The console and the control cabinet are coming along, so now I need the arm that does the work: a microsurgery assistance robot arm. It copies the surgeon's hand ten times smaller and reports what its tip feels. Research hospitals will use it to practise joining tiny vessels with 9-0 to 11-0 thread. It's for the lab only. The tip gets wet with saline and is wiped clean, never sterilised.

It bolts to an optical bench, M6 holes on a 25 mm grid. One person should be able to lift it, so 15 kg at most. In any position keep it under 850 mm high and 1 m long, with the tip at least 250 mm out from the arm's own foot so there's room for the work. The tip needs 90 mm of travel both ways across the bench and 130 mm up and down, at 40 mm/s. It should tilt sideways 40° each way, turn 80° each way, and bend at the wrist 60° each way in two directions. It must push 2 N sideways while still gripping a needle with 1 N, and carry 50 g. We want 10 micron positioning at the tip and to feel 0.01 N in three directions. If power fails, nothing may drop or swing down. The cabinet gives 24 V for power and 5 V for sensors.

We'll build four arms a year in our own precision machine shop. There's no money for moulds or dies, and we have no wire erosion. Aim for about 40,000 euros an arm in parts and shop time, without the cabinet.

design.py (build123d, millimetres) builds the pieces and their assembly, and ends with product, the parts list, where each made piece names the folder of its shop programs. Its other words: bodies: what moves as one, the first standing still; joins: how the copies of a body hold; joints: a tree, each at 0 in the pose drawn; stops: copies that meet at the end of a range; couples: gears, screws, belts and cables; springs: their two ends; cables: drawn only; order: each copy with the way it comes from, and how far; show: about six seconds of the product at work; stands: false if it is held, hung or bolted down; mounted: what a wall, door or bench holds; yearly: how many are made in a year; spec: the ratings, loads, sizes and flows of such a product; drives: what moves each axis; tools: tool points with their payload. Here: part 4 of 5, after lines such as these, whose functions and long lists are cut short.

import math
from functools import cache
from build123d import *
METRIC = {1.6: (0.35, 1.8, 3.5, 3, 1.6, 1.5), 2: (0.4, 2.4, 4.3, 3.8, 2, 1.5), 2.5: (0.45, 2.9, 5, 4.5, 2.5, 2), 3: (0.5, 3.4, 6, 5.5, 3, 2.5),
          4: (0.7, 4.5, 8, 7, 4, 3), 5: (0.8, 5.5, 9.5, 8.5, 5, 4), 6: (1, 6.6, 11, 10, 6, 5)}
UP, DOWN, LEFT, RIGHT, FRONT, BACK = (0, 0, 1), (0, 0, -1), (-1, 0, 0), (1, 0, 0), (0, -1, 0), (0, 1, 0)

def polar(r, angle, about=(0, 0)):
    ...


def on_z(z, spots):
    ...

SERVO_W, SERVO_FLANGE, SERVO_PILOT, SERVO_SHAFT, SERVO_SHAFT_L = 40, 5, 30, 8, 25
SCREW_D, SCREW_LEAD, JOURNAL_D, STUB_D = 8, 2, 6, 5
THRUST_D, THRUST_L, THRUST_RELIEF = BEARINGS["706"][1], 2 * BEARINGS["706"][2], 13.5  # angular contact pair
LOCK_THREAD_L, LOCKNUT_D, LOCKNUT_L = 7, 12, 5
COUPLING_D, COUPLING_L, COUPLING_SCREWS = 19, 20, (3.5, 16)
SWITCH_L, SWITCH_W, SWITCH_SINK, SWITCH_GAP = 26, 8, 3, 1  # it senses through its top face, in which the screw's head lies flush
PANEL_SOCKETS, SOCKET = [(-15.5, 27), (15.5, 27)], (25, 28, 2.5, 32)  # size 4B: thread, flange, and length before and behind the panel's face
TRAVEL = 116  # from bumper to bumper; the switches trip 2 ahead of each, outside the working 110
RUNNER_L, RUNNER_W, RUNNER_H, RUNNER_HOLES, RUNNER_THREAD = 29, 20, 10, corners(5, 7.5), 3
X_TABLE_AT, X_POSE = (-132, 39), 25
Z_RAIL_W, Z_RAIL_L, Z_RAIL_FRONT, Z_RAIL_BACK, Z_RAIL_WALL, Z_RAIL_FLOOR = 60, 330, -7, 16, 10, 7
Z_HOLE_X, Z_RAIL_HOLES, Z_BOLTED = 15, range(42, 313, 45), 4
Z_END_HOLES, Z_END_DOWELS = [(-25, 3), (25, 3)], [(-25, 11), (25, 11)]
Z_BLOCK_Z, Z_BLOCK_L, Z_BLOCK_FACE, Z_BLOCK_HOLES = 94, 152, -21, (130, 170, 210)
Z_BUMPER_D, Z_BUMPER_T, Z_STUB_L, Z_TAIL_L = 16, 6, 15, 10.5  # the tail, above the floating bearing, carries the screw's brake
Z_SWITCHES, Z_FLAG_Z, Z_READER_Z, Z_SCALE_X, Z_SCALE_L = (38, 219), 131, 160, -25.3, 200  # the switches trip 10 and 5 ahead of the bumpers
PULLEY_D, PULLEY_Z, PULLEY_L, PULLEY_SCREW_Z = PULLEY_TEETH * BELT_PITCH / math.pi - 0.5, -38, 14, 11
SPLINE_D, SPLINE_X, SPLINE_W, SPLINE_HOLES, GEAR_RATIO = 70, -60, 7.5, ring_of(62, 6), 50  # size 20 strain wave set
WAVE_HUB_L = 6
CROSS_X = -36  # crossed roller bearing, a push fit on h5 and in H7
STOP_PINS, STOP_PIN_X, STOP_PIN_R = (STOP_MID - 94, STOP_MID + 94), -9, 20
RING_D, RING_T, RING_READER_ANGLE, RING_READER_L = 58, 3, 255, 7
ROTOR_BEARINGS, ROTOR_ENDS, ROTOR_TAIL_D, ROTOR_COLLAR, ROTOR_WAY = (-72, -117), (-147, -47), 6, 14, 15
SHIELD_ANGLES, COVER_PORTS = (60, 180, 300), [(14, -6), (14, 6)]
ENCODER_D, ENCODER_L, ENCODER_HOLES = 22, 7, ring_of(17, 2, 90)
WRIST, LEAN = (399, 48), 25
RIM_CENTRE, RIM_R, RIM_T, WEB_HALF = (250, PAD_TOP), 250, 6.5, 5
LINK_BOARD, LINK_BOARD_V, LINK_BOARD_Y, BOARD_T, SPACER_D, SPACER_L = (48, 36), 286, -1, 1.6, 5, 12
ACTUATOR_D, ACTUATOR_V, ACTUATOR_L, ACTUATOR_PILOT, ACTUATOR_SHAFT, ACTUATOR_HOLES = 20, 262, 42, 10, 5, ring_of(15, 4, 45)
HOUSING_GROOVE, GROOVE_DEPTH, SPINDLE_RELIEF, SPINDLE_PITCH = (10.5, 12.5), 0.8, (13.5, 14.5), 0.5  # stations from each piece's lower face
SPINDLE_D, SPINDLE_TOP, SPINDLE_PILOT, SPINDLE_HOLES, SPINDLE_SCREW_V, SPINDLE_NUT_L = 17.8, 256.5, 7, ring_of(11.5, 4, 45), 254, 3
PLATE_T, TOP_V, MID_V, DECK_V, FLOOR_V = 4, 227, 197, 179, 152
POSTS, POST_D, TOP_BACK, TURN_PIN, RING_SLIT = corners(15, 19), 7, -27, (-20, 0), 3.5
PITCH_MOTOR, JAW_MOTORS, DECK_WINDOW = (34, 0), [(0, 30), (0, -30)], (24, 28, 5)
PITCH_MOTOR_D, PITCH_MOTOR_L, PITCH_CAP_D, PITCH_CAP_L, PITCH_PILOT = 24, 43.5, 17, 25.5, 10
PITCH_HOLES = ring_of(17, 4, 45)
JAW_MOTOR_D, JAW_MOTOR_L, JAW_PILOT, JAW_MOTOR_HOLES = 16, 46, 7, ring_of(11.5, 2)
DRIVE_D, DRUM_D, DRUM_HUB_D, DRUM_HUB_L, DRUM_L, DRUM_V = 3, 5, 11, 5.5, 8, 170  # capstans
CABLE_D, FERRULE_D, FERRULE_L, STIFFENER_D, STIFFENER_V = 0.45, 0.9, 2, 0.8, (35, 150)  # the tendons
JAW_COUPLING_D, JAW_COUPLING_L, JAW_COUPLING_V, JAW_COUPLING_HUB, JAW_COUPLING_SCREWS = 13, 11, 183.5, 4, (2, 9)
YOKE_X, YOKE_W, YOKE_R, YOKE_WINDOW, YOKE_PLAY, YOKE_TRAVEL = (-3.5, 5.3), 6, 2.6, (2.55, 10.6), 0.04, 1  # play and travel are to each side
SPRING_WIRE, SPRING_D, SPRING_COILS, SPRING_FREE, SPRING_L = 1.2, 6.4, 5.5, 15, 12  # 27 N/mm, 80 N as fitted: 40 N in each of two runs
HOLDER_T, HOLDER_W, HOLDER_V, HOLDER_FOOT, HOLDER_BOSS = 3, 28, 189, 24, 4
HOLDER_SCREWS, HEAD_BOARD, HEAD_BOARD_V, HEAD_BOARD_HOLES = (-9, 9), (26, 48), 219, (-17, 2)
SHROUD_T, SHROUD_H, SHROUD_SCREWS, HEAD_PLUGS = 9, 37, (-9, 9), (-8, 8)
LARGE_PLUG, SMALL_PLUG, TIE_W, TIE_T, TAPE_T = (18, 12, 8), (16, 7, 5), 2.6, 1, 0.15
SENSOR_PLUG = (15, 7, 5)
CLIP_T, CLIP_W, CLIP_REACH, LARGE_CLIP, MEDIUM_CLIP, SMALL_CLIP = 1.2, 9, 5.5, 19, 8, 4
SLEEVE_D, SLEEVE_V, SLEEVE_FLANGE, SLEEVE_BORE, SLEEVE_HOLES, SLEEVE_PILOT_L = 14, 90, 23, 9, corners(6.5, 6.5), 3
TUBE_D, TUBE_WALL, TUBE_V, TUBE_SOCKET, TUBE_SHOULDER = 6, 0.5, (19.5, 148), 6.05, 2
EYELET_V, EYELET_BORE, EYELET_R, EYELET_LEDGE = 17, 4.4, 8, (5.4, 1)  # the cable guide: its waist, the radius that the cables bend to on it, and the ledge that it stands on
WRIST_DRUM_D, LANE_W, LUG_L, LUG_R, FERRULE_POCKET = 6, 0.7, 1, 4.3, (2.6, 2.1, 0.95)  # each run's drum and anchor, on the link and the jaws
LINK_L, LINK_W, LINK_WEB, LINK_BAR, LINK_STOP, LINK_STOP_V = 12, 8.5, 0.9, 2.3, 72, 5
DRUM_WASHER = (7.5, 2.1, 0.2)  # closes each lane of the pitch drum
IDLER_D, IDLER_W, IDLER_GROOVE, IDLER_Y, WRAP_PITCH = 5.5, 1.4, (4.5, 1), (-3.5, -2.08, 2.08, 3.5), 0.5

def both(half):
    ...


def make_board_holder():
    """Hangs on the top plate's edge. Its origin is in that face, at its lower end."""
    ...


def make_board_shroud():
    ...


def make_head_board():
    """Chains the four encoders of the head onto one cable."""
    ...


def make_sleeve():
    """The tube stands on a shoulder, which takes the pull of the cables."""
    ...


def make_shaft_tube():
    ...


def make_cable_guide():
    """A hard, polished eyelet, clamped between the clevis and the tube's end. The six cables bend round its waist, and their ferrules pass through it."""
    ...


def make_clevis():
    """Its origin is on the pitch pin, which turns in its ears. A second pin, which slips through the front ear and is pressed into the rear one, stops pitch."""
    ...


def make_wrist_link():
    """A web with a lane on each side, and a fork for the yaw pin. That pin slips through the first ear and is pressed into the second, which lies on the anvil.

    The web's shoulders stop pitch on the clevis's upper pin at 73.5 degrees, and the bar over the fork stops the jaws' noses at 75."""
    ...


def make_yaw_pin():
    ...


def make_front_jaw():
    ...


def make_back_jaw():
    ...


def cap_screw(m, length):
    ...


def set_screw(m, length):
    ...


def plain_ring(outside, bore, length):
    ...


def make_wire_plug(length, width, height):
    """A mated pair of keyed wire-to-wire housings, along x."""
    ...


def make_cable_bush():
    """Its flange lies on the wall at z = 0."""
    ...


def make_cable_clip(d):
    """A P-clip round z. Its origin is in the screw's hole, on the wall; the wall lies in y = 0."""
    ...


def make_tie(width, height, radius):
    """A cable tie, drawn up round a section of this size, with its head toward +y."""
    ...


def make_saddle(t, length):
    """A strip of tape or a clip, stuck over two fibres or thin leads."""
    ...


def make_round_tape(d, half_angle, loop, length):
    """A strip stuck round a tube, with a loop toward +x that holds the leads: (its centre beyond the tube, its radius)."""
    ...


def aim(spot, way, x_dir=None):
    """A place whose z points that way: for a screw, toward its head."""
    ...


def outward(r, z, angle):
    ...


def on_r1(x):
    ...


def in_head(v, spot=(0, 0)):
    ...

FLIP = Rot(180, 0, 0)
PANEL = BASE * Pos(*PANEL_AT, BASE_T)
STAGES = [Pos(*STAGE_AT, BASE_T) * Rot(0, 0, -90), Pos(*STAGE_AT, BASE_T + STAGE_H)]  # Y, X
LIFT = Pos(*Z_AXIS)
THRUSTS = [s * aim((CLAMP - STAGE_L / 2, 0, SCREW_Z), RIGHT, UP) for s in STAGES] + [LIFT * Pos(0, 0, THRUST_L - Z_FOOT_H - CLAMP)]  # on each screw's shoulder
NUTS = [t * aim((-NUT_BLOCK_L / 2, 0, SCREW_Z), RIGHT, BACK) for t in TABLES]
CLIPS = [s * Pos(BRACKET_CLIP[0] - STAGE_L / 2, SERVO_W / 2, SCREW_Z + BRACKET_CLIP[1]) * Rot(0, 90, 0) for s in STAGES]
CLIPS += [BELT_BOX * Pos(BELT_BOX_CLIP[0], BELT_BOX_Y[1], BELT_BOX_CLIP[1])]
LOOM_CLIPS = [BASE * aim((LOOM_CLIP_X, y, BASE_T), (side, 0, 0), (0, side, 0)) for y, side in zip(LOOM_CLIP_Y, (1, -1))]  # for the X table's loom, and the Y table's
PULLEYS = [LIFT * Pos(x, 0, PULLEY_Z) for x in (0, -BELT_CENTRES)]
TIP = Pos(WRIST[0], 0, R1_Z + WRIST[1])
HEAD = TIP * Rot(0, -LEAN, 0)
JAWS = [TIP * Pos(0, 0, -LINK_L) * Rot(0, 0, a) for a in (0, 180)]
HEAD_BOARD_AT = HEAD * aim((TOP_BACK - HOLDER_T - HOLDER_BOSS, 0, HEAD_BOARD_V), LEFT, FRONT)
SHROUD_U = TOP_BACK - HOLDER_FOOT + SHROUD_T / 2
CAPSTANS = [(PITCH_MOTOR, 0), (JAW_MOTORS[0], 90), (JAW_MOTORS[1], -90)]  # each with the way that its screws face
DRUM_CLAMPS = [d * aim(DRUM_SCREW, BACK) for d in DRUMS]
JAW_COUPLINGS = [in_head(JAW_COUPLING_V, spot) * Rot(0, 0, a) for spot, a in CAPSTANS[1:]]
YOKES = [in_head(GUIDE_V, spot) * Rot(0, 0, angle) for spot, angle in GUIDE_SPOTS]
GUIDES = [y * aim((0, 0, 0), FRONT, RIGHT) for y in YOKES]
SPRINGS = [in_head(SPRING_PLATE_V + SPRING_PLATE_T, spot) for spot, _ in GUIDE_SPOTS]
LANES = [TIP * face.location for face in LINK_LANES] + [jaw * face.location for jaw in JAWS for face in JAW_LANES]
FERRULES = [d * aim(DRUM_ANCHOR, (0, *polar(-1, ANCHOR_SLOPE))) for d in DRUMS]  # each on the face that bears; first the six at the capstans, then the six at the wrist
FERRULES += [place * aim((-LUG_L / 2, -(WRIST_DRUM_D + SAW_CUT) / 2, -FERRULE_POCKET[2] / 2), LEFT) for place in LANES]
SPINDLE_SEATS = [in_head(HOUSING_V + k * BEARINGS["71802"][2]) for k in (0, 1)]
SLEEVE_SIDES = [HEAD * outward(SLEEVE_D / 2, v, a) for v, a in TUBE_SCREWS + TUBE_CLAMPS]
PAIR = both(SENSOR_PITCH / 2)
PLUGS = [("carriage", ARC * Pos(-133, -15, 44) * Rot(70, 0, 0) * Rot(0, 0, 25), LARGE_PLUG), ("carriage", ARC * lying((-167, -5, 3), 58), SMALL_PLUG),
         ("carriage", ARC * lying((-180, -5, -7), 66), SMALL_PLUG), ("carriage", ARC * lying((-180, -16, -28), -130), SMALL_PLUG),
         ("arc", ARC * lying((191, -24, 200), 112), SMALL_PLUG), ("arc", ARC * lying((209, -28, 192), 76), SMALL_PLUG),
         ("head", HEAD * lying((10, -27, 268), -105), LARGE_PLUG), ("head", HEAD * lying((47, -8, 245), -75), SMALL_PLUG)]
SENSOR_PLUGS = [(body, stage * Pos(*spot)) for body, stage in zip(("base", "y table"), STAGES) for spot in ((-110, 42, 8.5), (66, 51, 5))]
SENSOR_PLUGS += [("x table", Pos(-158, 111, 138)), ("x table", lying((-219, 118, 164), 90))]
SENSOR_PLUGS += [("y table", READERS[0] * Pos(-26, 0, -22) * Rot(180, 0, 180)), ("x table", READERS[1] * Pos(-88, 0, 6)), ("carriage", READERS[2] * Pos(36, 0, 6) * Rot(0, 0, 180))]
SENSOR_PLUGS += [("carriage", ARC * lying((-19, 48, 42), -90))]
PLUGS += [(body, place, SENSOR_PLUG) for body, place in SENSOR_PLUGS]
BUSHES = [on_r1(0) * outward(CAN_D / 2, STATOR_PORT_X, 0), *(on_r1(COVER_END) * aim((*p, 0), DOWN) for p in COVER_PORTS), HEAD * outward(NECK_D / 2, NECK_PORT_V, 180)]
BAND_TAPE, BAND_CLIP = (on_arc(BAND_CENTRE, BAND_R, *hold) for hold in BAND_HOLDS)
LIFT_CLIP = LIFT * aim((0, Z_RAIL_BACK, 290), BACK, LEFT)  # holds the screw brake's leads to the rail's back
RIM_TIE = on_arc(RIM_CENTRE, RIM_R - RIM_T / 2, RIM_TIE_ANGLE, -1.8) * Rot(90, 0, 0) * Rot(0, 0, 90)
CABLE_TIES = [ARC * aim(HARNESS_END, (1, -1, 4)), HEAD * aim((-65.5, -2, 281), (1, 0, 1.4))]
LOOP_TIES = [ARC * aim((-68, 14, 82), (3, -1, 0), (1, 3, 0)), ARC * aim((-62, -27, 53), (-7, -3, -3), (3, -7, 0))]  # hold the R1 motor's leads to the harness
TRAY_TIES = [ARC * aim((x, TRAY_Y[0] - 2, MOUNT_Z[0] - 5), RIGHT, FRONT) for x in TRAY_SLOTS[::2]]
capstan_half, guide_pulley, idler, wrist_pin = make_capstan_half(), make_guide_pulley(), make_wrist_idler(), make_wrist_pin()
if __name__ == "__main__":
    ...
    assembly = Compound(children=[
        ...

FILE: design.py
        in_head(HOLDER_V, (TOP_BACK, 0)) * make_board_holder(),  # Board holder-1
        *[HEAD * aim((TOP_BACK - HOLDER_T, y, TOP_V + PLATE_T / 2), LEFT) * cap_screw(2, 8) for y in HOLDER_SCREWS],  # Holder screw
        HEAD_BOARD_AT * make_head_board(),  # Head board-1
        *[HEAD_BOARD_AT * Pos(0, y, BOARD_T) * cap_screw(2, 6) for y in HEAD_BOARD_HOLES],  # Head board screw
        in_head(HOLDER_V + PLATE_T, (SHROUD_U, 0)) * make_board_shroud(),  # Board shroud-1
        *[in_head(HOLDER_V, (SHROUD_U, y)) * FLIP * cap_screw(2, 8) for y in SHROUD_SCREWS],  # Shroud screw

        in_head(SLEEVE_V) * make_sleeve(),  # Sleeve-1
        *[in_head(FLOOR_V - 2, p) * FLIP * cap_screw(2, 10) for p in SLEEVE_HOLES],  # Sleeve screw
        in_head(TUBE_V[0]) * make_shaft_tube(),  # Shaft tube-1
        *[s * set_screw(2.5, 4) for s in SLEEVE_SIDES[:3]],  # Tube screw
        *[s * Pos(0, 0, 5 - (SLEEVE_D - TUBE_D) / 2) * cap_screw(2, 5) for s in SLEEVE_SIDES[3:]],  # Tube clamp screw
        in_head(EYELET_V) * make_cable_guide(),  # Cable guide-1
        HEAD * make_clevis(),  # Clevis-1
        TIP * make_wrist_link(),  # Wrist link-1
        *[place * Pos(0, 0, 0.01) * plain_ring(*DRUM_WASHER) for place in LANES[:2]],  # Drum washer
        *[HEAD * aim((0, y - IDLER_W / 2, 0), BACK) * idler for y in IDLER_Y],  # Wrist idler
        *[HEAD * aim((0, 0, v), BACK) * wrist_pin for v in (0, LINK_STOP_V)],  # Wrist pin
        JAWS[0] * aim((0, 0, 0), RIGHT) * make_yaw_pin(),  # Yaw pin-1
        *[f * plain_ring(FERRULE_D, CABLE_D, FERRULE_L) for f in FERRULES],  # Tendon ferrule
        JAWS[0] * make_front_jaw(),  # Front jaw-1
        JAWS[1] * make_back_jaw(),  # Back jaw-1

        *[place * make_wire_plug(*size) for _, place, size in PLUGS if size == LARGE_PLUG],  # Large plug
        *[place * make_wire_plug(*size) for _, place, size in PLUGS if size == SMALL_PLUG],  # Small plug
        *[place * make_wire_plug(*SENSOR_PLUG) for _, place in SENSOR_PLUGS],  # Sensor plug
        *[b * make_cable_bush() for b in BUSHES],  # Cable bush
        *[c * make_cable_clip(SMALL_CLIP) for c in CLIPS[:2]],  # Small clip
        *[c * make_cable_clip(LARGE_CLIP) for c in (CLIPS[2], LOOM_CLIPS[0])],  # Large clip
        LOOM_CLIPS[1] * make_cable_clip(MEDIUM_CLIP),  # Medium clip-1
        *[c * aim((0, 2 * CLIP_T, 0), BACK) * cap_screw(3, 6) for c in CLIPS],  # Clip screw
        *[c * aim((0, 2 * CLIP_T, 0), BACK) * cap_screw(3, 10) for c in LOOM_CLIPS],  # Loom clip screw
        RIM_TIE * make_tie(RIM_T + 0.1, 2 * WEB_HALF + 3.7, 0.1),  # Rim tie-1
        *[t * make_tie(7.2, 7.2, 3.55) for t in CABLE_TIES],  # Cable tie
        *[t * make_tie(11.8, 10.1, 0.1) for t in TRAY_TIES],  # Tray tie
        *[t * make_tie(7.2, 9, 3.55) for t in LOOP_TIES],  # Loop tie
        BAND_TAPE * make_saddle(TAPE_T, 10),  # Band tape-1
        *[c * make_saddle(1.2, 4) for c in (BAND_CLIP, LIFT_CLIP)],  # Band clip
        in_head(97) * Rot(0, 0, 180) * make_round_tape(SLEEVE_D, 120, (2, 1.2), 12),  # Sleeve tape-1
        in_head(185, PITCH_MOTOR) * Rot(0, 0, -38) * make_round_tape(PITCH_MOTOR_D, 70, (1, 3), 12),  # Motor tape-1
    ])


# ================================================================ product
def copies(name, count, group=0):
    """The names of count copies of a piece; group picks the next so many, one group for each stage."""
    return [f"{name}-{group * count + k + 1}" for k in range(count)]


def one(*names, number=1):
    return [f"{name}-{number}" for name in names]


def rings(name, number):
    return one(f"{name} outer ring", f"{name} inner ring", number=number)


def spot_of(place, point=(0, 0, 0)):
    return [round(c, 3) for c in (place * Pos(*point)).position]


def way_of(place, way):
    return [round(c, 5) for c in (place * Pos(*way)).position - place.position]


def put(names, way, travel):
    return {"put": [names] if isinstance(names, str) else names, "from": list(way), "travel": travel}


def group(name, steps, way, travel):
    return [{"group": name, "steps": steps}, put("@" + name, way, travel)]


def tapped(spots, way, m, depth, pitch=None, male=False):
    return [{"male": male, "d": m, "pitch": pitch or METRIC[m][0], "from": list(s), "to": [a + depth * b for a, b in zip(s, way)]} for s in spots]


def made(name, material, finish, **more):
    return {name: {"folder": name.lower().replace(" ", "_"), "material": material, "finish": finish, **more}}


def bought(names, title, finish, grams, **more):
    return {name: {"bought": title, "finish": finish, "grams": grams, **more} for name in ([names] if isinstance(names, str) else names)}


def standard(title, *names):
    return {name: {"bought": title, **({"finish": STEEL} if title.startswith("ISO") else {})} for name in names}


AL, AL_SHEET, STAINLESS = "aluminium 6061-T6", "aluminium 5052-H32", "stainless steel 303"
BLACK, BRIGHT, GREY, STEEL, DARK_STEEL = "#1b1c20 anodised", "aluminium", "#6f7376 anodised", "stainless steel", "#55524c paint"
SCREW_THREAD = tapped([(0, 0, -THRUST_L)], DOWN, JOURNAL_D, LOCK_THREAD_L, 0.75, male=True)
BALL_SCREW, LIFT_UNIT = "ball screw 8 x 2, preloaded, with machined ends", "U-rail guide actuator 60 x 33 with ball screw 8 x 2, its upper end 10.5 longer, with a flat"
SERVO, LIFT_SERVO = "servo motor 24 V 50 W, 40 mm flange, with encoder", "servo motor 24 V 50 W, 40 mm flange, with encoder and spring brake"
GUIDE, GEAR = "miniature ball guide size 9 with two runners", "strain wave gear set size 20, 50:1"
MOTOR, BRAKE, ENCODER = "frameless brushless motor 38 mm, 24 V 50 W", "spring-applied brake 32 mm, 24 V 3 W, 0.2 N m", "kit encoder 22 mm, 17 bit, 5 V"
ACTUATOR, PITCH_DRIVE = "brushless actuator 20 mm, 24 V 5 W, with strain wave gear 50:1 and encoder", "coreless gear motor 24 mm, 24 V 6 W, backlash-free 30:1, with encoder"
JAW_DRIVE, SHAFT_ENCODER = "coreless gear motor 16 mm, 24 V 5 W, backlash-free 50:1, with encoder", "absolute magnetic encoder 15 mm, 14 bit, bearingless, 5 V"

pieces = {}

for entry in (
    *(made(n, AL, BLACK) for n in ("Base plate", "Stage body", "Table", "Upper table", "Motor bracket", "End plate", "Bearing cap", "Rail cap", "Rail foot", "Belt housing",
                                   "Belt guard", "Motor plate", "Mount plate", "Mount ear", "Output hub", "Spindle housing", "Bearing keeper", "Top plate", "Steady")),
    *(made(n, AL, BRIGHT) for n in ("Nut block", "Gear housing", "Bearing retainer", "End shield", "Motor cover", "Arc", "Board spacer", "Neck",
                                    "Long post", "Short post", "Motor deck", "Capstan deck", "Pulley frame", "Pulley block", "Board holder", "Sleeve")),
    *(made(n, AL, GREY) for n in ("Upright", "Board shroud", "Stop block", "Motor can")),
    made("Rotor shaft", STAINLESS, STEEL),
    *(made(n, "stainless steel 316", STEEL) for n in ("Clevis", "Wrist link", "Wrist idler")),  # all of the wrist's pivots run in medical PFPE grease
    *(made(n, "stainless steel 420", STEEL) for n in ("Front jaw", "Back jaw", "Cable guide")),  # hardened
    *(made(n, "stainless steel 420", "chrome") for n in ("Wrist pin", "Yaw pin")),  # hardened, ground, and flashed with chrome, so that no stainless runs on stainless
    *(made(n, "stainless steel 430", STEEL) for n in ("Switch flag", "Lift flag")),  # ferritic, for the inductive switches' full range
    *(made(n, "brass C360", "brass") for n in ("Capstan half", "Pulley yoke")), made("Guide pulley", "phosphor bronze", "bronze"),
    made("Output shaft", "aluminium 7075-T6", BRIGHT), made("Shaft tube", "stainless steel 304", STEEL),
    made("Spindle", STAINLESS, STEEL, threads=tapped([(0, 0, SPINDLE_RELIEF[1])], UP, 15, SPINDLE_NUT_L + 1, SPINDLE_PITCH, male=True)),
    made("Spring plate", AL_SHEET, BRIGHT), made("Yoke spring", "spring steel", "zinc steel"),
    made("Cable tray", AL_SHEET, BRIGHT), made("Connector panel", AL_SHEET, BLACK),
    made("Link board", "FR4", "#17503a plastic"), made("Head board", "FR4", "#17503a plastic"),
    standard("ISO4762 M1.6x10", "Pitch encoder screw"), standard("ISO4762 M2x5", "Tube clamp screw", "Adapter screw"),
    standard("ISO4762 M2x6", "Roll actuator screw", "Capstan screw", "Head board screw", "Spring plate screw"),
    standard("ISO4762 M2x8", "Top plate screw", "Jaw motor screw", "Deck screw", "Pitch motor screw", "Holder screw", "Shroud screw"),
    standard("ISO4762 M2x10", "Motor encoder screw", "Sleeve screw"), standard("ISO4762 M2x12", "Ring reader screw"), standard("ISO4762 M2x20", "Brake screw"),
    standard("ISO4762 M2x25", "Keeper screw"), standard("ISO4762 M2.5x8", "Retainer screw", "Guard screw"), standard("ISO4762 M2.5x20", "Link board screw", "Neck screw"),
    standard("ISO4762 M3x6", "Runner screw", "Clip screw"), standard("ISO4762 M3x8", "Panel screw", "Rail screw", "Cap screw"),
    standard("ISO4762 M3x10", "Nut screw", "Switch screw", "Lift flag screw", "Can screw", "Loom clip screw"),
    standard("ISO4762 M3x12", "Rail cap screw", "Spline screw", "Flag screw", "Belt housing screw", "Motor plate screw"),
    standard("ISO4762 M3x16", "Nut block screw", "Read head screw", "Rail foot screw", "Gear housing screw"),
    standard("ISO4762 M3x20", "Hub screw", "Stop block screw", "Tension screw"), standard("ISO4762 M3x55", "Post screw"),
    standard("ISO4762 M4x10", "Lift rail screw", "Lift servo screw", "Flexspline screw"), standard("ISO4762 M4x12", "Stage screw", "Servo screw"),
    standard("ISO4762 M4x16", "End screw", "Ear screw", "Root screw"), standard("ISO4762 M4x18", "Bracket screw"), standard("ISO4762 M5x16", "Mount screw"),
    standard("ISO4762 M5x18", "Upright screw"), standard("ISO7089 M3", "Tension washer"),
    standard("ISO7380 M2.5x6", "Cover screw"), standard("ISO7380 M2.5x8", "Shield screw"), standard("ISO7380 M3x8", "Tray screw"),
    standard("ISO4026 M2x4", "Jaw coupling screw"), standard("ISO4026 M2.5x4", "Tube screw"),
    standard("ISO4026 M3x4", "Pulley screw", "Wave generator screw", "Spindle screw"), standard("ISO4026 M3x5", "Coupling screw"),
    standard("ISO2338 3x8", "Turn pin"), standard("ISO2338 2.5x6", "Guide pin"), standard("ISO2338 3x10", "Root dowel", "Nut block dowel", "Lift rail dowel"),
    standard("ISO2338 4x12", "Stage dowel", "End dowel"),
    standard("ISO2338 4x14", "Upright dowel", "Ear dowel"), standard("FOOT 6x3", "Bumper"), standard("ORING 70x1.5", "O-ring"), standard("ORING 50x1.5", "Motor O-ring"),
    bought("Stop pin", "hardened dowel pin 4 m6 x 16, ISO 8734", STEEL, 1.6), bought("Drum washer", "shim ring 2.1 x 7.5 x 0.2, stainless 316", STEEL, 0.06, material="stainless steel 316"),
    bought("Tendon ferrule", "swaged end ferrule 0.9 x 2 of a made-up, proof-loaded tungsten tendon", STEEL, 0.01, material="stainless steel 304"),
    bought("Wave washer", "wave washer for a 19 mm bearing seat, 40 N", STEEL, 0.2, material="spring steel", flexible=True),
    *(standard(f"BEARING {size}", f"{name} bearing outer ring", f"{name} bearing inner ring") for name, size in (("Tail", 686), ("Rotor", 698), ("Capstan", 683))),
    *(bought(f"Thrust bearing {ring} ring", "angular contact ball bearing 706, 6 x 17 x 6, of a preloaded pair", STEEL, grams) for ring, grams in (("outer", 4), ("inner", 2))),
    bought(("Spindle bearing outer ring", "Spindle bearing inner ring"), "angular contact ball bearing 71802, 15 x 24 x 5, of a preloaded pair", STEEL, 3.5),
    bought(("Output bearing outer ring", "Output bearing inner ring"), "crossed roller bearing RB3510, 35 x 60 x 10", STEEL, 65),
    bought("Panel socket", "keyed push-pull panel socket, size 4B, M25 x 1, with potted leads", "nickel", 55, threads=tapped([(0, 0, 0)], DOWN, SOCKET[0], 12, 1, male=True)),
    bought("Socket nut", "ring nut M25 x 1", "nickel", 6, threads=tapped([(0, 0, 0)], UP, SOCKET[0], 4, 1)),
    bought("Fibre adapter", "MPO bulkhead adapter, SC footprint", "black plastic", 3), bought("Fibre plug", "MPO/APC plug with four single-mode fibres", "#2f7d45 plastic", 2),
    bought("Guide rail", GUIDE, STEEL, 80), bought("Runner", GUIDE, STEEL, 16, threads=tapped(on_z(RUNNER_H, RUNNER_HOLES), DOWN, 3, RUNNER_THREAD)),
    bought("Ball screw", BALL_SCREW, STEEL, 85, threads=SCREW_THREAD), bought("Ball nut", BALL_SCREW, STEEL, 38),
    bought("Locknut", "precision locknut M6 x 0.75", STEEL, 3, threads=tapped([(0, 0, 0)], UP, JOURNAL_D, LOCKNUT_L, 0.75)),
    bought("Spindle nut", "precision locknut M15 x 0.5", STEEL, 3, threads=tapped([(0, 0, 0)], UP, 15, SPINDLE_NUT_L, SPINDLE_PITCH)),
    bought("Coupling", "slit shaft coupling 19 x 20, bores 5 and 8", BRIGHT, 12,
           threads=[t for z, d in zip(COUPLING_SCREWS, (SERVO_SHAFT, STUB_D)) for t in tapped([(COUPLING_D / 2, 0, z)], LEFT, 3, (COUPLING_D - d) / 2)]),
    bought("Servo", SERVO, "#1c1d21 paint", 300), bought("Servo shaft", SERVO, STEEL, 16),
    bought("Lift servo", LIFT_SERVO, "#1c1d21 paint", 510), bought("Lift servo shaft", LIFT_SERVO, STEEL, 16),
    bought("Scale", "steel tape scale 6 x 150, self-adhesive", STEEL, 3), bought("Lift scale", "steel tape scale 6 x 200, self-adhesive", STEEL, 4),
    bought("Read head", "optical read head 0.1 micron, 5 V", "black plastic", 9, threads=tapped([(x, 0, 0) for x in PAIR], UP, 3, 9.5)),
    bought("Limit switch", "inductive proximity sensor 8 x 8 x 26, 24 V", "#20262e plastic", 4),
    bought("Lift rail", LIFT_UNIT, DARK_STEEL, 1500, material="steel", threads=tapped(on_z(0, Z_END_HOLES), UP, 3, 8) + tapped(on_z(Z_RAIL_L, Z_END_HOLES), DOWN, 3, 8)
           + tapped([(-Z_RAIL_W / 2, Z_RAIL_FRONT + SWITCH_W / 2, z) for z in Z_SWITCHES], RIGHT, 3, 6)),
    bought("Lift block", LIFT_UNIT, "blackened steel", 520, threads=tapped([(x, Z_BLOCK_FACE, z - Z_BLOCK_Z) for z in Z_BLOCK_HOLES for x in both(Z_HOLE_X)], BACK, 5, 11)),
    bought("Lift screw", LIFT_UNIT, STEEL, 127, threads=SCREW_THREAD), bought("Lift bumper", "urethane ring bumper 17 x 10 x 6", "black rubber", 1, material="rubber"),
    bought("Screw pulley", "timing pulley GT2, 30 teeth, bore 5", BRIGHT, 9, threads=tapped([(8, 0, PULLEY_SCREW_Z)], LEFT, 3, 5.5)),
    bought("Motor pulley", "timing pulley GT2, 30 teeth, bore 8", BRIGHT, 8, threads=tapped([(8, 0, PULLEY_SCREW_Z)], LEFT, 3, 4)),
    bought("Belt", "timing belt GT2, 250 x 6", "black rubber", 2, material="rubber"),
    bought("Stator", MOTOR, "copper", 105), bought("Rotor", MOTOR, "blackened steel", 28),
    bought("Brake", BRAKE, "blackened steel", 55, threads=tapped(on_z(0, ENCODER_HOLES), UP, 2, 5)), bought("Brake disc", BRAKE, STEEL, 7),
    bought("Motor encoder", ENCODER, "black plastic", 4), bought("Motor encoder disc", ENCODER, BRIGHT, 1),
    bought("Circular spline", GEAR, "blackened steel", 95), bought("Flexspline", GEAR, STEEL, 32),
    bought("Wave generator", GEAR, STEEL, 70, threads=tapped([(8, 0, SPLINE_W + WAVE_HUB_L / 2)], LEFT, 3, 4)),
    bought("Lip seal", "rotary shaft seal 40 x 50 x 4, NBR", "black rubber", 3, material="rubber NBR"),
    bought("Encoder ring", "magnetic encoder ring 40 x 58, 18 bit", "#8a7a5c paint", 24), bought("Ring reader", "read head for the encoder ring, 5 V", "black plastic", 4),
    bought("Jack", "RJ45 socket, shielded", "nickel", 4), bought("Jack plug", "RJ45 plug with boot", "#a9adae plastic", 2),
    bought("Roll actuator", ACTUATOR, STEEL, 62, threads=tapped(on_z(0, ACTUATOR_HOLES), UP, 2, 5)), bought("Roll actuator shaft", ACTUATOR, STEEL, 2.5),
    bought("Pitch motor", PITCH_DRIVE, DARK_STEEL, 105, threads=tapped(on_z(0, PITCH_HOLES), UP, 2, 5)), bought("Pitch motor shaft", PITCH_DRIVE, STEEL, 2),
    bought("Jaw motor", JAW_DRIVE, STEEL, 42, threads=tapped(on_z(0, JAW_MOTOR_HOLES), UP, 2, 5)), bought("Jaw motor shaft", JAW_DRIVE, STEEL, 1),
    bought("Capstan shaft", "ground stainless shaft 3 f8 x 35, with a flat", STEEL, 2),
    bought("Jaw coupling", "Oldham coupling 13 x 11, preloaded, bores 3 and 3, 0.5 N m", BLACK, 3.5,
           threads=[t for z in JAW_COUPLING_SCREWS for t in tapped([(JAW_COUPLING_D / 2, 0, z)], LEFT, 2, (JAW_COUPLING_D - DRIVE_D) / 2)]),
    bought("Pitch encoder", SHAFT_ENCODER, "black plastic", 5), bought("Encoder magnet", "magnet 4 x 2, magnetised across", "nickel", 0.2),
    bought("Large plug", "wire-to-wire plug pair, 3 pin, keyed, 10 A", "white plastic", 1.5), bought("Small plug", "wire-to-wire plug pair, keyed, 2 A", "white plastic", 0.5),
    bought("Sensor plug", "wire-to-wire plug pair, up to 8 pins, keyed, latching, 1 A", "black plastic", 0.5),
    *(bought(f"{size} clip", f"nylon P-clip {d} mm", "black plastic", grams, material="PA6")
      for size, d, grams in (("Small", SMALL_CLIP, 0.5), ("Medium", MEDIUM_CLIP, 0.7), ("Large", LARGE_CLIP, 1.3))),
    bought("Band clip", "self-adhesive wire clip 14 x 4", "black plastic", 0.1, material="PA6"),
    bought("Cable bush", "push-in rubber cable bush for a 6 mm hole", "black rubber", 0.1, material="rubber"),
    *(bought(n, "cable tie 2.5 x 100", "black plastic", 0.2, material="PA6", flexible=True) for n in ("Rim tie", "Cable tie", "Tray tie", "Loop tie")),
    *(bought(n, "polyimide adhesive tape", "#c8731a plastic", 0.05, flexible=True) for n in ("Band tape", "Sleeve tape", "Motor tape")),
):
    pieces.update(entry)
TABLE_NAMES = one("Table", "Upper table")


def stage_fixed(k):
    counts = {"Stage body": 1, "Stage dowel": 2, "Stage screw": 4, "Guide rail": 2, "Rail screw": 12, "Motor bracket": 1, "Bracket screw": 4, "End plate": 1, "End screw": 4,
              "End dowel": 4, "Bumper": 2, "Servo": 1, "Servo screw": 4, "Scale": 1, "Small clip": 1}
    return [c for name, count in counts.items() for c in copies(name, count, k)] + screw_supports(k)


def screw_supports(k):
    counts = {"Thrust bearing outer ring": 2, "Tail bearing outer ring": 1, "Bearing cap": 1, "Cap screw": 4, "Limit switch": 2, "Switch screw": 2, "Clip screw": 1}
    return [c for name, count in counts.items() for c in copies(name, count, k)]


def stage_moving(k):
    counts = {"Runner": 4, "Runner screw": 16, "Ball nut": 1, "Nut screw": 4, "Nut block": 1, "Nut block dowel": 2, "Nut block screw": 4, "Read head": 1, "Read head screw": 2,
              "Switch flag": 1, "Flag screw": 2}
    return [TABLE_NAMES[k]] + [c for name, count in counts.items() for c in copies(name, count, k)]


def screw_turning(k):
    return copies("Thrust bearing inner ring", 2, k) + one("Tail bearing inner ring", "Locknut", number=k + 1)


def several(**counts):
    return [c for name, count in counts.items() for c in copies(name.replace("_", " "), count)]


def capstan(k):
    return copies("Capstan half", 2, k) + copies("Capstan screw", 2, k) + copies("Tendon ferrule", 2, k)


TENDON_AXES = ("pitch", "yaw", "grasp")
bodies = {
    "base": ["Base plate-1"],
    "y table": stage_moving(0) + stage_fixed(1),
    "x table": stage_moving(1) + screw_supports(2) + one("Brake", "Band clip", number=2) + copies("Brake screw", 3, 1) + one("Upright", "Lift rail", "Rail cap", "Rail foot", "Belt housing", "Motor plate", "Lift servo", "Belt", "Belt guard", "Lift scale", "Large clip")
    + several(Upright_screw=4, Upright_dowel=2, Lift_rail_screw=8, Lift_rail_dowel=4, Lift_bumper=2, Rail_cap_screw=2, Rail_foot_screw=2, Belt_housing_screw=4, Motor_plate_screw=2, Lift_servo_screw=4, Guard_screw=2),
    **{f"{axis} screw": screw_turning(k) + one("Ball screw", "Coupling", "Servo shaft", number=k + 1) + copies("Coupling screw", 2, k) for k, axis in enumerate("yx")},
    "z screw": screw_turning(2) + one("Lift screw", "Screw pulley", "Pulley screw") + ["Brake disc-2"],
    "z motor": one("Lift servo shaft", "Motor pulley") + ["Pulley screw-2"],
    "carriage": one("Lift block", "Lift flag", "Mount plate", "Mount ear", "Cable tray", "Motor can", "Stator", "End shield", "Brake", "Motor encoder", "Motor cover", "Circular spline",
                    "O-ring", "Motor O-ring", "Wave washer", "Gear housing", "Output bearing outer ring", "Bearing retainer", "Lip seal", "Ring reader", "Stop block") + ["Read head-3"] + copies("Read head screw", 2, 2)
    + several(Lift_flag_screw=2, Mount_screw=6, Ear_screw=4, Ear_dowel=2, Tray_screw=2, Can_screw=4, Rotor_bearing_outer_ring=2, Shield_screw=3, Brake_screw=3, Motor_encoder_screw=2,
              Cover_screw=3, Spline_screw=6, Gear_housing_screw=8, Retainer_screw=6, Ring_reader_screw=2, Stop_block_screw=2, Large_plug=1, Small_plug=3, Tray_tie=2, Loop_tie=2, Cable_bush=3),
    "r1 rotor": one("Rotor shaft", "Rotor", "Brake disc", "Motor encoder disc", "Wave generator", "Wave generator screw") + several(Rotor_bearing_inner_ring=2),
    "arc": one("Arc", "Flexspline", "Output shaft", "Output bearing inner ring", "Output hub", "Encoder ring", "Root dowel", "Link board", "Jack", "Jack plug", "Neck", "Spindle housing",
               "Roll actuator", "Bearing keeper", "Rim tie", "Band tape", "Band clip") + ["Small plug-4", "Small plug-5", "Cable bush-4"]
    + several(Flexspline_screw=6, Hub_screw=6, Stop_pin=2, Root_screw=6, Board_spacer=3, Link_board_screw=3, Neck_screw=4, Roll_actuator_screw=4, Spindle_bearing_outer_ring=2, Keeper_screw=4,
              Cable_tie=2),
    "head": one("Spindle", "Roll actuator shaft", "Spindle nut", "Spindle screw", "Top plate", "Turn pin", "Motor deck", "Capstan deck", "Pitch motor", "Pulley frame", "Steady", "Pitch encoder",
                "Pulley block", "Spring plate", "Board holder", "Head board", "Board shroud", "Sleeve", "Shaft tube", "Cable guide", "Clevis", "Sleeve tape", "Motor tape")
    + ["Large plug-2", "Small plug-6", "Wrist pin-2"]
    + several(Spindle_bearing_inner_ring=2, Top_plate_screw=4, Long_post=4, Short_post=4, Post_screw=4, Jaw_motor=2, Jaw_motor_screw=4, Deck_screw=4, Pitch_motor_screw=4,
              Pitch_encoder_screw=2, Capstan_bearing_outer_ring=5, Spring_plate_screw=2, Yoke_spring=3, Holder_screw=2, Head_board_screw=2, Shroud_screw=2, Sleeve_screw=4,
              Tube_screw=3, Tube_clamp_screw=2)
    + several(Wrist_idler=4),  # these and the guide pulleys turn freely on their pins
    **{f"{name} yoke": one("Pulley yoke", "Guide pin", "Tension screw", "Tension washer", number=k + 1) + copies("Guide pulley", 2, k) for k, name in enumerate(TENDON_AXES)},
    "pitch capstan": capstan(0) + one("Pitch motor shaft", "Encoder magnet") + ["Capstan bearing inner ring-5"],
    **{name: capstan(k + 1) + one("Jaw motor shaft", "Capstan shaft", "Jaw coupling", number=k + 1) + copies("Jaw coupling screw", 2, k) + copies("Capstan bearing inner ring", 2, k)
       for k, name in enumerate(("yaw capstan", "grasp capstan"))},
    "wrist": one("Wrist link", "Wrist pin", "Yaw pin") + copies("Drum washer", 2) + copies("Tendon ferrule", 2, 3),
    "first jaw": ["Front jaw-1"] + copies("Tendon ferrule", 2, 4),
    "second jaw": ["Back jaw-1"] + copies("Tendon ferrule", 2, 5),
}
for plug, (carrier, _) in zip(copies("Sensor plug", len(SENSOR_PLUGS)), SENSOR_PLUGS):
    bodies[carrier].append(plug)

# Every screw takes medium threadlocker, which also seals the ear's through holes against the gear's grease. "glue" on a round seat is retaining compound.
joins = [
    *([f"Stage dowel-{2 * k + j}", under, "press"] for k, under in enumerate(("Base plate-1", "Table-1")) for j in (1, 2)),
    *([c, f"{under}-{k + 1}", "press"] for k in (0, 1) for name, count, under in (("End dowel", 4, "Stage body"), ("Nut block dowel", 2, "Nut block")) for c in copies(name, count, k)),
    *([c, "Lift rail-1", "press"] for c in copies("Lift rail dowel", 4)),
    *([f"Bumper-{2 * k + j + 1}", f"{end}-{k + 1}", "glue"] for k in (0, 1) for j, end in enumerate(("Motor bracket", "End plate"))),
    *([f"Scale-{k}", f"Stage body-{k}", "glue"] for k in (1, 2)), ["Lift scale-1", "Lift rail-1", "glue"],
    *([f"Tail bearing inner ring-{k + 1}", screw, "press"] for k, screw in enumerate(("Ball screw-1", "Ball screw-2", "Lift screw-1"))),
    ["Lift bumper-1", "Rail foot-1", "glue"], ["Lift bumper-2", "Rail cap-1", "glue"],
    *([c, "Upper table-1", "press"] for c in copies("Upright dowel", 2)), *([c, "Mount ear-1", "press"] for c in copies("Ear dowel", 2)),
    ["Stator-1", "Motor can-1", "glue"], ["Rotor-1", "Rotor shaft-1", "glue"], ["Motor encoder disc-1", "Rotor shaft-1", "glue"],
    *([c, "Rotor shaft-1", "press"] for c in copies("Rotor bearing inner ring", 2)),
    ["Lip seal-1", "Bearing retainer-1", "press"], ["Encoder ring-1", "Output hub-1", "glue"],
    *([c, "Output hub-1", "press"] for c in copies("Stop pin", 2) + ["Root dowel-1"]),
    ["Jack-1", "Link board-1", "solder"], ["Jack plug-1", "Jack-1", "snap"], *([f"Fibre plug-{k}", f"Fibre adapter-{k}", "snap"] for k in (1, 2)),
    ["Turn pin-1", "Top plate-1", "press"],
    *([c, holder, "glue"] for c, holder in zip(copies("Capstan bearing outer ring", 5), one("Pulley frame", "Capstan deck") * 2 + ["Steady-1"])),
    *([f"Capstan bearing inner ring-{2 * k - 1}", f"Capstan shaft-{k}", "glue"] for k in (1, 2)),  # the lower bearing locates the shaft, which floats in the upper
    *([c, shaft, "clamp"] for k, shaft in enumerate(["Pitch motor shaft-1"] + copies("Capstan shaft", 2)) for c in copies("Capstan half", 2, k)),
    ["Encoder magnet-1", "Pitch motor shaft-1", "glue"], ["Capstan bearing inner ring-5", "Pitch motor shaft-1", "glue"],
    *([c, wall, "press"] for c, wall in zip(copies("Cable bush", 4), one("Motor can", "Motor cover", "Motor cover", "Neck"))),
    ["Band tape-1", "Arc-1", "glue"], ["Band clip-1", "Arc-1", "glue"], ["Band clip-2", "Lift rail-1", "glue"], ["Sleeve tape-1", "Sleeve-1", "glue"], ["Motor tape-1", "Pitch motor-1", "glue"],
    ["Rim tie-1", "Arc-1", "tie"], *([c, "Cable tray-1", "tie"] for c in copies("Tray tie", 2)),
    ["Clevis-1", "Shaft tube-1", "glue"], ["Wrist pin-1", "Wrist link-1", "press"], ["Wrist pin-2", "Clevis-1", "press"], ["Yaw pin-1", "Wrist link-1", "press"],
]


def hinge(name, on, moves, place, way=UP, **more):
    return {"name": name, "type": "hinge", "on": on, "moves": moves, "at": spot_of(place), "axis": way_of(place, way), **more}


Z_RANGE = [Z_BUMPER_T - Z_BLOCK_Z, Z_RAIL_L - Z_BUMPER_T - Z_BLOCK_Z - Z_BLOCK_L]
X_RANGE, Y_RANGE = [-TRAVEL / 2 - X_POSE, TRAVEL / 2 - X_POSE], list(both(TRAVEL / 2))
joints = [
    {"name": "y", "type": "slide", "on": "base", "moves": "y table", "at": spot_of(NUTS[0]), "axis": list(FRONT), "range": Y_RANGE},
    {"name": "x", "type": "slide", "on": "y table", "moves": "x table", "at": spot_of(NUTS[1]), "axis": list(RIGHT), "range": X_RANGE},
    {"name": "z", "type": "slide", "on": "x table", "moves": "carriage", "at": spot_of(LIFT, (0, 0, Z_BLOCK_Z + Z_BLOCK_L / 2)), "axis": list(UP), "range": Z_RANGE},
    hinge("r1", "carriage", "arc", on_r1(CROSS_X), range=[-45, 45]),
    hinge("r2", "arc", "head", SPINDLE_SEATS[1], range=[-90, 90]),
    hinge("pitch", "head", "wrist", TIP, BACK, range=[-70 - LEAN, 70 - LEAN]),
    hinge("yaw", "wrist", "first jaw", JAWS[0], RIGHT, range=[-70, 70]),
    hinge("grasp", "first jaw", "second jaw", JAWS[0], RIGHT, range=[0, 30]),
    *(hinge(f"{axis} screw", on, f"{axis} screw", place) for axis, on, place in zip("yxz", ("base", "y table", "x table"), THRUSTS)),
    hinge("z motor", "x table", "z motor", PULLEYS[1]),
    hinge("r1 rotor", "carriage", "r1 rotor", on_r1(ROTOR_BEARINGS[0])),
    *(hinge(f"{name} capstan", "head", f"{name} capstan", in_head(DECK_V, spot)) for name, (spot, _) in zip(TENDON_AXES, CAPSTANS)),
    *({"name": f"{name} yoke", "type": "slide", "on": "head", "moves": f"{name} yoke", "at": spot_of(place), "axis": way_of(place, UP), "range": list(both(YOKE_TRAVEL)), "holds_by": "load"}
      for name, place in zip(TENDON_AXES, YOKES)),  # each floats between its spring and the pull of its two runs
]
springs = [{"copy": f"Yoke spring-{k + 1}", "from": ["head", spot_of(place)], "to": [f"{name} yoke", spot_of(place, (0, 0, SPRING_L))]} for k, (name, place) in enumerate(zip(TENDON_AXES, SPRINGS))]
CABLE_RATIOS = [way * (WRIST_DRUM_D + CABLE_D) / (DRUM_D + CABLE_D) for way in (-1, 1, -1)]
couples = [
    *({"follows": f"{axis} screw", "drive": axis, "ratio": -360 / SCREW_LEAD, "between": pair, "unit": True}
      for axis, pair in zip("yxz", (["Ball screw-1", "Ball nut-1"], ["Ball screw-2", "Ball nut-2"], ["Lift screw-1", "Lift block-1"]))),
    {"follows": "z motor", "drive": "z screw", "between": ["Motor pulley-1", "Screw pulley-1"], "belt": "Belt-1"},
    {"follows": "r1 rotor", "drive": "r1", "ratio": -GEAR_RATIO, "between": ["Wave generator-1", "Flexspline-1"], "unit": True},
    # Each jaw has a capstan of its own, so the grasp capstan also turns with yaw, and both turn with pitch by the idlers' radius
    *({"follows": f"{name} capstan", "drive": name, "ratio": ratio, "cable": True} for name, ratio in zip(TENDON_AXES, CABLE_RATIOS)),
]
drives = [
    {"joint": "y", "by": ["Servo-1", "Servo shaft-1"], "rated": 100, "peak": 300, "speed": 50},
    {"joint": "x", "by": ["Servo-2", "Servo shaft-2"], "rated": 100, "peak": 300, "speed": 50},
    {"joint": "z", "by": ["Lift servo-1", "Lift servo shaft-1"], "rated": 150, "peak": 450, "speed": 50, "brake": True},
    {"joint": "r1", "by": ["Stator-1", "Rotor-1"], "rated": 5, "peak": 15, "speed": 90, "brake": True},
    {"joint": "r2", "by": ["Roll actuator-1", "Roll actuator shaft-1"], "rated": 0.3, "peak": 0.9, "speed": 180},
    {"joint": "pitch", "by": ["Pitch motor-1", "Pitch motor shaft-1"], "rated": 0.13, "peak": 0.2, "speed": 180},  # 7.5 mN m x 30 x the cable's step of 1.18, less the gear's and the wrist's friction
    {"joint": "yaw", "by": ["Jaw motor-1", "Jaw motor shaft-1"], "rated": 0.13, "peak": 0.2, "speed": 180, "with": "pitch"},  # 5.5 mN m x 50, likewise
    {"joint": "grasp", "by": ["Jaw motor-2", "Jaw motor shaft-2"], "rated": 0.13, "peak": 0.2, "speed": 180, "with": "yaw"},
]
stops = [{"joint": axis, "at": at, "between": [TABLE_NAMES[k], f"Bumper-{2 * k + j + 1}"]} for k, (axis, ends) in enumerate((("y", Y_RANGE), ("x", X_RANGE))) for j, at in enumerate(ends)]
stops += [{"joint": "z", "at": at, "between": ["Lift block-1", f"Lift bumper-{j + 1}"]} for j, at in enumerate(Z_RANGE)]
stops += [{"joint": f"{name} yoke", "at": at, "between": [f"Pulley yoke-{k + 1}", end]}
          for k, name in enumerate(TENDON_AXES) for at, end in zip(both(YOKE_TRAVEL), one("Pulley frame", "Spring plate"))]


def thrust_steps(k, way):
    """The bearing pair of a screw, and its cap."""
    near_first = (2, 1) if k < 2 else (1, 2)
    return [*(put(rings("Thrust bearing", 2 * k + j), way, 20) for j in near_first), put(f"Bearing cap-{k + 1}", way, 10), put(copies("Cap screw", 4, k), way, 12)]


def stage_steps(k):
    n, (ahead, behind, front, back) = k + 1, (way_of(STAGES[k], w) for w in (RIGHT, LEFT, FRONT, BACK))
    c = lambda name, count=1: copies(name, count, k)
    return [
        put(c("Stage dowel", 2), UP, 15),
        *group(f"body {n}", [put(c("Stage body"), UP, 40), put(c("End dowel", 4)[:2], behind, 10), put(c("End dowel", 4)[2:], ahead, 10)], UP, 40), put(c("Stage screw", 4), UP, 40),
        put(c("Guide rail", 2), UP, 15), put(c("Rail screw", 12), UP, 15),
        put(c("Scale"), front, 15), put(c("Limit switch", 2), UP, 40), put(c("Switch screw", 2), UP, 40),
        put(c("Runner", 4)[:2], behind, 130), put(c("Runner", 4)[2:], ahead, 100),
        *group(f"bracket {n}", [put(c("Motor bracket"), UP, 50), *thrust_steps(k, ahead), put(c("Bumper", 2)[0], ahead, 10)], behind, 20),
        put(c("Bracket screw", 4), behind, 25),
        *group(f"screw {n}", [put(c("Ball screw") + c("Ball nut"), UP, 30), put(c("Nut block"), ahead, 140), put(c("Nut screw", 4), behind, 15),
                              put(c("Nut block dowel", 2), UP, 10), put(rings("Tail bearing", n), ahead, 10)], ahead, 260),
        put(c("Locknut"), behind, 50),
        *group(f"end {n}", [put(c("End plate"), UP, 50), put(c("Bumper", 2)[1], behind, 10)], ahead, 15), put(c("End screw", 4), ahead, 20),
        put(c("Coupling"), behind, 45), put(c("Servo") + c("Servo shaft"), behind, 30), put(c("Servo screw", 4), behind, 80), put(c("Coupling screw", 2), UP, 20),
        put(c("Small clip"), back, 10), put(c("Clip screw"), back, 10),
        *group(f"table {n}", [put(TABLE_NAMES[k], UP, 40), put(c("Switch flag"), DOWN, 20), put(c("Flag screw", 2), back, 20),
                              put(c("Read head"), DOWN, 20), put(c("Read head screw", 2), front, 20)], UP, 45),
        put(c("Runner screw", 16), UP, 15), put(c("Nut block screw", 4), UP, 25),
    ]


def each_way(names, places, travel):
    return [put(name, way_of(place, UP), travel) for name, place in zip(names, places)]


def capstan_steps(k, way):
    """Both halves go on from the same end."""
    halves = copies("Capstan half", 2, k)
    return [*(put(h, way, 30) for h in (halves if k else halves[::-1])), *each_way(copies("Capstan screw", 2, k), DRUM_CLAMPS[2 * k :], 10)]


def anchor_steps(k):
    """The wrist ends of two tendons are laid into the link (0) or a jaw (1, 2) from its sides."""
    return each_way(copies("Tendon ferrule", 2, k + 3), LANES[2 * k :], 4)


def yoke_steps(k):
    """The free ends of two tendons are passed through the yoke, and the pulleys slid in under them."""
    return group(f"yoke {k + 1}", [put(f"Pulley yoke-{k + 1}", ALONG, 20), *(put(c, way_of(YOKES[k], LEFT), 12) for c in copies("Guide pulley", 2, k)),
                                   put(f"Guide pin-{k + 1}", way_of(GUIDES[k], UP), 10)], ALONG, 25)


ALONG, TOWARD_TIP, HEAD_OUT, HEAD_IN = (way_of(HEAD, w) for w in (UP, DOWN, RIGHT, LEFT))
AROUND_R1 = [on_r1(0) * outward(1, 0, a) for a in SHIELD_ANGLES]
lift_steps = [
    put("Upright-1", BACK, 50), put("Lift rail-1", FRONT, 30), put(copies("Lift rail screw", 8), FRONT, 30),
    put(copies("Lift rail dowel", 2), DOWN, 10), put(copies("Lift rail dowel", 2, 1), UP, 10),
    put(one("Lift block", "Lift screw"), UP, 380), put("Lift scale-1", FRONT, 10), put(copies("Limit switch", 2, 2), LEFT, 15), put(copies("Switch screw", 2, 2), LEFT, 15),
    *group("foot", [put("Rail foot-1", UP, 20), *thrust_steps(2, DOWN), put("Lift bumper-1", UP, 10)], DOWN, 130),
    put(copies("Rail foot screw", 2), DOWN, 25), put("Locknut-3", DOWN, 30), put("Screw pulley-1", DOWN, 20), put("Pulley screw-1", RIGHT, 10),
    *group("top", [put("Rail cap-1", UP, 20), put(rings("Tail bearing", 3), DOWN, 10), put("Lift bumper-2", DOWN, 10)], UP, 20), put(copies("Rail cap screw", 2), UP, 20),
    put(one("Brake", "Brake disc", number=2), UP, 25), put(copies("Brake screw", 3, 1), UP, 25), put("Band clip-2", BACK, 10),
    put("Belt housing-1", DOWN, 80), put(copies("Belt housing screw", 4), DOWN, 35),
    *group("lift drive", [put(one("Lift servo", "Lift servo shaft"), UP, 30), put("Motor plate-1", DOWN, 35), put(copies("Lift servo screw", 4), UP, 135),
                          put("Motor pulley-1", DOWN, 20), put("Pulley screw-2", RIGHT, 10)], UP, 30),
    {"put": ["Belt-1"], "in_place": "wound"},  # laid over the flanges with the motor pushed toward the rail
    put(copies("Motor plate screw", 2), UP, 15), put("Large clip-1", BACK, 10), put("Clip screw-3", BACK, 10),
]
r1_steps = [
    *group("mount", [put("Mount ear-1", UP, 100), put(copies("Ear dowel", 2), BACK, 12), put("Mount plate-1", BACK, 15), put(copies("Ear screw", 4), BACK, 25),
                     put("Read head-3", BACK, 15), put(copies("Read head screw", 2, 2), FRONT, 25), put("Lift flag-1", LEFT, 15), put(copies("Lift flag screw", 2), LEFT, 15),
                     put("Cable tray-1", DOWN, 10), put(copies("Tray screw", 2), DOWN, 12)], FRONT, 40),
    put(copies("Mount screw", 6), FRONT, 25),
    put("Circular spline-1", RIGHT, 20), put(copies("Spline screw", 6), RIGHT, 16), put("O-ring-1", RIGHT, 35),
    *group("output", [  # the bearing is pushed home while the shaft can still be backed up, and centres the flexspline before that meets any teeth
        put("Output shaft-1", RIGHT, 20), put(rings("Output bearing", 1), RIGHT, 15), put("Gear housing-1", LEFT, 35),
        put("Bearing retainer-1", RIGHT, 10), put(copies("Retainer screw", 6), RIGHT, 14), put("Lip seal-1", RIGHT, 10),
        *group("hub", [put("Output hub-1", RIGHT, 40), put("Encoder ring-1", LEFT, 16), put("Root dowel-1", RIGHT, 10),
                       *each_way(copies("Stop pin", 2), [on_r1(0) * outward(1, 0, a) for a in STOP_PINS], 12)], RIGHT, 15),
        put(copies("Hub screw", 6), RIGHT, 40), put("Flexspline-1", LEFT, 30), put(copies("Flexspline screw", 6), LEFT, 35)], RIGHT, 25),
    put(copies("Gear housing screw", 8), RIGHT, 45),
    put("Ring reader-1", way_of(on_r1(0), (*polar(1, RING_READER_ANGLE), 0)), 6), put(copies("Ring reader screw", 2), RIGHT, 20),
    put("Stop block-1", RIGHT, 25), put(copies("Stop block screw", 2), RIGHT, 25),
    *group("r1 motor", [  # goes in last, turning slowly, so that the wave generator finds its way into the flexspline
        put("Motor can-1", LEFT, 60), put("Stator-1", LEFT, 50),
        *group("rotor", [put("Rotor shaft-1", LEFT, 100), put("Rotor-1", LEFT, 70), put(rings("Rotor bearing", 1), RIGHT, 30), put(rings("Rotor bearing", 2), LEFT, 40)], LEFT, 80),
        put("Wave washer-1", LEFT, 40), put("End shield-1", LEFT, 40), *each_way(copies("Shield screw", 3), AROUND_R1, 12),
        put(one("Brake", "Brake disc"), LEFT, 25), put(copies("Brake screw", 3), LEFT, 25),
        put(one("Motor encoder", "Motor encoder disc"), LEFT, 12), put(copies("Motor encoder screw", 2), LEFT, 14),
        put("Motor cover-1", LEFT, 40), *each_way(copies("Cover screw", 3), AROUND_R1, 10), *each_way(copies("Cable bush", 3), BUSHES, 6),
        put("Motor O-ring-1", RIGHT, 25), put("Wave generator-1", RIGHT, 20), put("Wave generator screw-1", UP, 8)], LEFT, 30),
    put(copies("Can screw", 4), LEFT, 100),
    put("Arc-1", RIGHT, 15), put(copies("Root screw", 6), RIGHT, 20),
    put(copies("Board spacer", 3), HEAD_IN, 10),
    *group("link", [put("Link board-1", HEAD_IN, 10), put("Jack-1", HEAD_IN, 10)], FRONT, 60), put(copies("Link board screw", 3), HEAD_IN, 22), put("Jack plug-1", ALONG, 15),
]
instrument_steps = [
    put("Pulley frame-1", ALONG, 30), *group("steady", [put("Steady-1", ALONG, 10), put(rings("Capstan bearing", 5), ALONG, 8)], ALONG, 30),
    put("Pulley block-1", ALONG, 30),
    *group("shaft", [
        put("Sleeve-1", ALONG, 70), put("Shaft tube-1", TOWARD_TIP, 65), *each_way(copies("Tube screw", 3) + copies("Tube clamp screw", 2), SLEEVE_SIDES, 8),
        # The six tendons come made up, with both ferrules and the stiffener, and are fed up the tube. To change one, the pitch pin and, for a jaw, the yaw pin
        # are drifted out; the clevis, the guide and the capstans stay where they are.
        *group("wrist", [  # each pin is pressed home against an anvil under the far ear
            put("Clevis-1", TOWARD_TIP, 10), put("Cable guide-1", ALONG, 10), put("Wrist pin-2", FRONT, 14),
            *group("jaws", [put("Wrist link-1", UP, 20), *anchor_steps(0),
                            *group("front jaw", [put("Front jaw-1", UP, 10), *anchor_steps(1)], FRONT, 10), *group("back jaw", [put("Back jaw-1", UP, 10), *anchor_steps(2)], BACK, 10),
                            put("Yaw pin-1", RIGHT, 10)], DOWN, 8),
            *(put(c, HEAD_OUT, 10) for c in copies("Drum washer", 2) + copies("Wrist idler", 4)), put("Wrist pin-1", FRONT, 14)], TOWARD_TIP, 10)], TOWARD_TIP, 10),
    put(copies("Sleeve screw", 4), TOWARD_TIP, 14),
    *(step for k in range(3) for step in yoke_steps(k)), put("Spring plate-1", ALONG, 10), put(copies("Spring plate screw", 2), ALONG, 10),
    put(copies("Yoke spring", 3), ALONG, 15), put(copies("Tension washer", 3), ALONG, 5), put(copies("Tension screw", 3), ALONG, 25),
    *(step for k in (1, 2) for step in (put(rings("Capstan bearing", 2 * k - 1), ALONG, 30), put(f"Capstan shaft-{k}", ALONG, 30), *capstan_steps(k, ALONG))),
    *group("deck", [put("Capstan deck-1", ALONG, 10), put(rings("Capstan bearing", 2), TOWARD_TIP, 8), put(rings("Capstan bearing", 4), TOWARD_TIP, 8),
                    put(one("Pitch motor", "Pitch motor shaft"), ALONG, 35), put(copies("Pitch motor screw", 4), TOWARD_TIP, 12), *capstan_steps(0, TOWARD_TIP)], ALONG, 30),
    put(copies("Deck screw", 4), ALONG, 12), *each_way(copies("Tendon ferrule", 6), FERRULES, 4),
    put("Encoder magnet-1", TOWARD_TIP, 10), put("Pitch encoder-1", TOWARD_TIP, 10), put(copies("Pitch encoder screw", 2), TOWARD_TIP, 25),
    put(copies("Jaw coupling", 2), ALONG, 10), put(copies("Short post", 4), ALONG, 10),
    *group("jaw motors", [put("Motor deck-1", ALONG, 10), *(put(one("Jaw motor", "Jaw motor shaft", number=k), ALONG, 20) for k in (1, 2)),
                          put(copies("Jaw motor screw", 4), TOWARD_TIP, 12)], ALONG, 70),
    *(put(copies("Jaw coupling screw", 2, k), way_of(place, RIGHT), 10) for k, place in enumerate(JAW_COUPLINGS)), put(copies("Long post", 4), ALONG, 60),
]
neck_steps = [
    put("Spindle housing-1", ALONG, 30), put(one("Roll actuator", "Roll actuator shaft"), ALONG, 20), put(copies("Roll actuator screw", 4), TOWARD_TIP, 30),
    *group("spindle", [put("Spindle-1", ALONG, 30), *(put(rings("Spindle bearing", k), ALONG, 25) for k in (1, 2)), put("Spindle nut-1", ALONG, 15)], TOWARD_TIP, 25),
    put("Spindle screw-1", HEAD_OUT, 22), put("Neck-1", ALONG, 60), put("Cable bush-4", HEAD_IN, 6),
    put("Bearing keeper-1", TOWARD_TIP, 10), put(copies("Keeper screw", 4), TOWARD_TIP, 30),
    *group("top plate", [put("Top plate-1", ALONG, 10), put("Turn pin-1", ALONG, 10)], TOWARD_TIP, 10), put(copies("Top plate screw", 4), TOWARD_TIP, 12),
]

order = [
    put("Base plate-1", UP, 20), *stage_steps(0), *stage_steps(1),
    put("Connector panel-1", UP, 50), put(copies("Panel screw", 2), UP, 70), put(copies("Panel socket", 2), BACK, 40), put(copies("Socket nut", 2), FRONT, 32),
    put(copies("Fibre adapter", 2), BACK, 20), put(copies("Adapter screw", 4), BACK, 20), put(copies("Fibre plug", 2), FRONT, 14),
    put(["Large clip-2", "Medium clip-1"], UP, 10), put(copies("Loom clip screw", 2), UP, 15),
    put(copies("Upright dowel", 2), BACK, 12), *group("lift", lift_steps, BACK, 150), put(copies("Upright screw", 4), BACK, 60),
    put("Belt guard-1", FRONT, 45), put(copies("Guard screw", 2), UP, 12),
    *r1_steps,
    *group("head", [*instrument_steps, *group("neck", neck_steps, ALONG, 35), put(copies("Post screw", 4), ALONG, 100),
                    put("Board holder-1", HEAD_IN, 10), put(copies("Holder screw", 2), HEAD_IN, 12), put("Head board-1", HEAD_IN, 25),
                    put(copies("Head board screw", 2), HEAD_IN, 10), put("Board shroud-1", HEAD_IN, 15), put(copies("Shroud screw", 2), TOWARD_TIP, 12)], TOWARD_TIP, 25),
    put(copies("Neck screw", 4), ALONG, 25), put("Band clip-1", way_of(BAND_CLIP, UP), 10),
    put("Band tape-1", way_of(BAND_TAPE, UP), 10), *({"put": [c], "in_place": "wound"} for c in one("Sleeve tape", "Motor tape")),
    *({"put": [c], "in_place": "tied"} for c in several(Rim_tie=1, Cable_tie=2, Tray_tie=2, Loop_tie=2)),
    *({"put": [c], "in_place": "threaded"} for c in several(Large_plug=2, Small_plug=6, Sensor_plug=10)),  # crimped to their leads, and hanging on them
]


def cable(d, finish, *stops, taut=False):
    """A cable through (body, point) stops; at each it heads from the stop before to the stop after, or, if it is taut, along the longer leg."""
    points = [Vector(p) for _, p in stops]
    legs = [(b - a) * (b - a).length if taut else (b - a).normalized() for a, b in zip(points, points[1:])]
    ways = [(a + b).normalized() for a, b in zip(legs[:1] + legs, legs + legs[-1:])]
    return {"d": d, "finish": finish, "through": [[body, [round(c, 2) for c in p], [round(c, 3) for c in w]] for (body, _), p, w in zip(stops, points, ways)]}


def along(body, *points, place=Pos(), shift=(0, 0, 0)):
    return [(body, spot_of(place * Pos(*shift), p)) for p in points]


def lane_of(lane):
    """A cable's place across a bundle; lane 0 is the middle."""
    return polar(7 * bool(lane), 30 * lane)


def from_panel(socket, lane, lean=0, out=5):
    x, z = polar(7 * bool(lane), 30 * lane, PANEL_SOCKETS[socket])
    return along("base", (x, -SOCKET[3], z), (x + lean, -SOCKET[3] - out, z), place=PANEL)


def through_loom_clip(k, across):
    """Out to the left through one of the two clips on the base, which take the pull of the moving loops off the sockets. across: the cable's place in it, in y and z."""
    d = (LARGE_CLIP, MEDIUM_CLIP)[k]
    centre = spot_of(LOOM_CLIPS[k], (-d / 2 - CLIP_REACH, d / 2 + CLIP_T, 0))
    return along("base", *((x, *across) for x in (CLIP_W, CLIP_W / 2, -CLIP_W / 2, -CLIP_W)), shift=centre)


def to_y_loop(socket, lane, across):
    return [*from_panel(socket, lane, -2, 10), *along("base", ((-234, 168, 24), (-214, 160, 24))[socket], shift=(0, *across)), *through_loom_clip(1, across)]


def to_y_table(socket, lane, across):
    """A free loop that lets the Y table travel."""
    shift = (0, *lane_of(lane))
    return [*to_y_loop(socket, lane, across), *along("base", (-300, 172, 16), (-336, 184, 24), shift=shift), *along("y table", (-356, 150, 42), shift=shift)]


def to_x_table(socket, lane):
    """A free loop for both tables, and up through the clip on the belt housing."""
    (i, j), centre = lane_of(lane), (-LARGE_CLIP / 2 - CLIP_REACH, LARGE_CLIP / 2 + CLIP_T)
    return [*from_panel(socket, lane, -2, 9), *along("base", ((-235, 177, 27), (-213, 169, 28))[socket], shift=(0.7 * i, -0.7 * i, j)), *through_loom_clip(0, (-i, j)),
            *along("base", (-296, 177, 32), (-308, 194, 60), shift=(0.8 * j, -i, 0.6 * j)), *along("base", (-292, 214, 90), (-258, 218, 103), shift=(0.5 * i, -0.8 * i, -j)),
            *along("x table", (-222, 190, 102), (-203, 138, 96), shift=(i, 0.5 * j, -0.8 * j)),
            *along("x table", *((*centre, z) for z in both(CLIP_W)), place=CLIPS[2], shift=(i, j, 0))]


def to_carriage(socket, lane):
    """A loop behind the Z motor for the lift's travel, and on to the cluster of plugs behind the R1 motor."""
    i, j = lane_of(lane)
    return [*to_x_table(socket, lane), *along("x table", (-206, 128, 168), (-216, 168, 200), shift=(i, j, 0)),
            *along("carriage", (-222, 175, 242), (-217, 132, 268), (-211, 70, 262), (-196, 36, 266), shift=(0.4 * i, 0, j))]
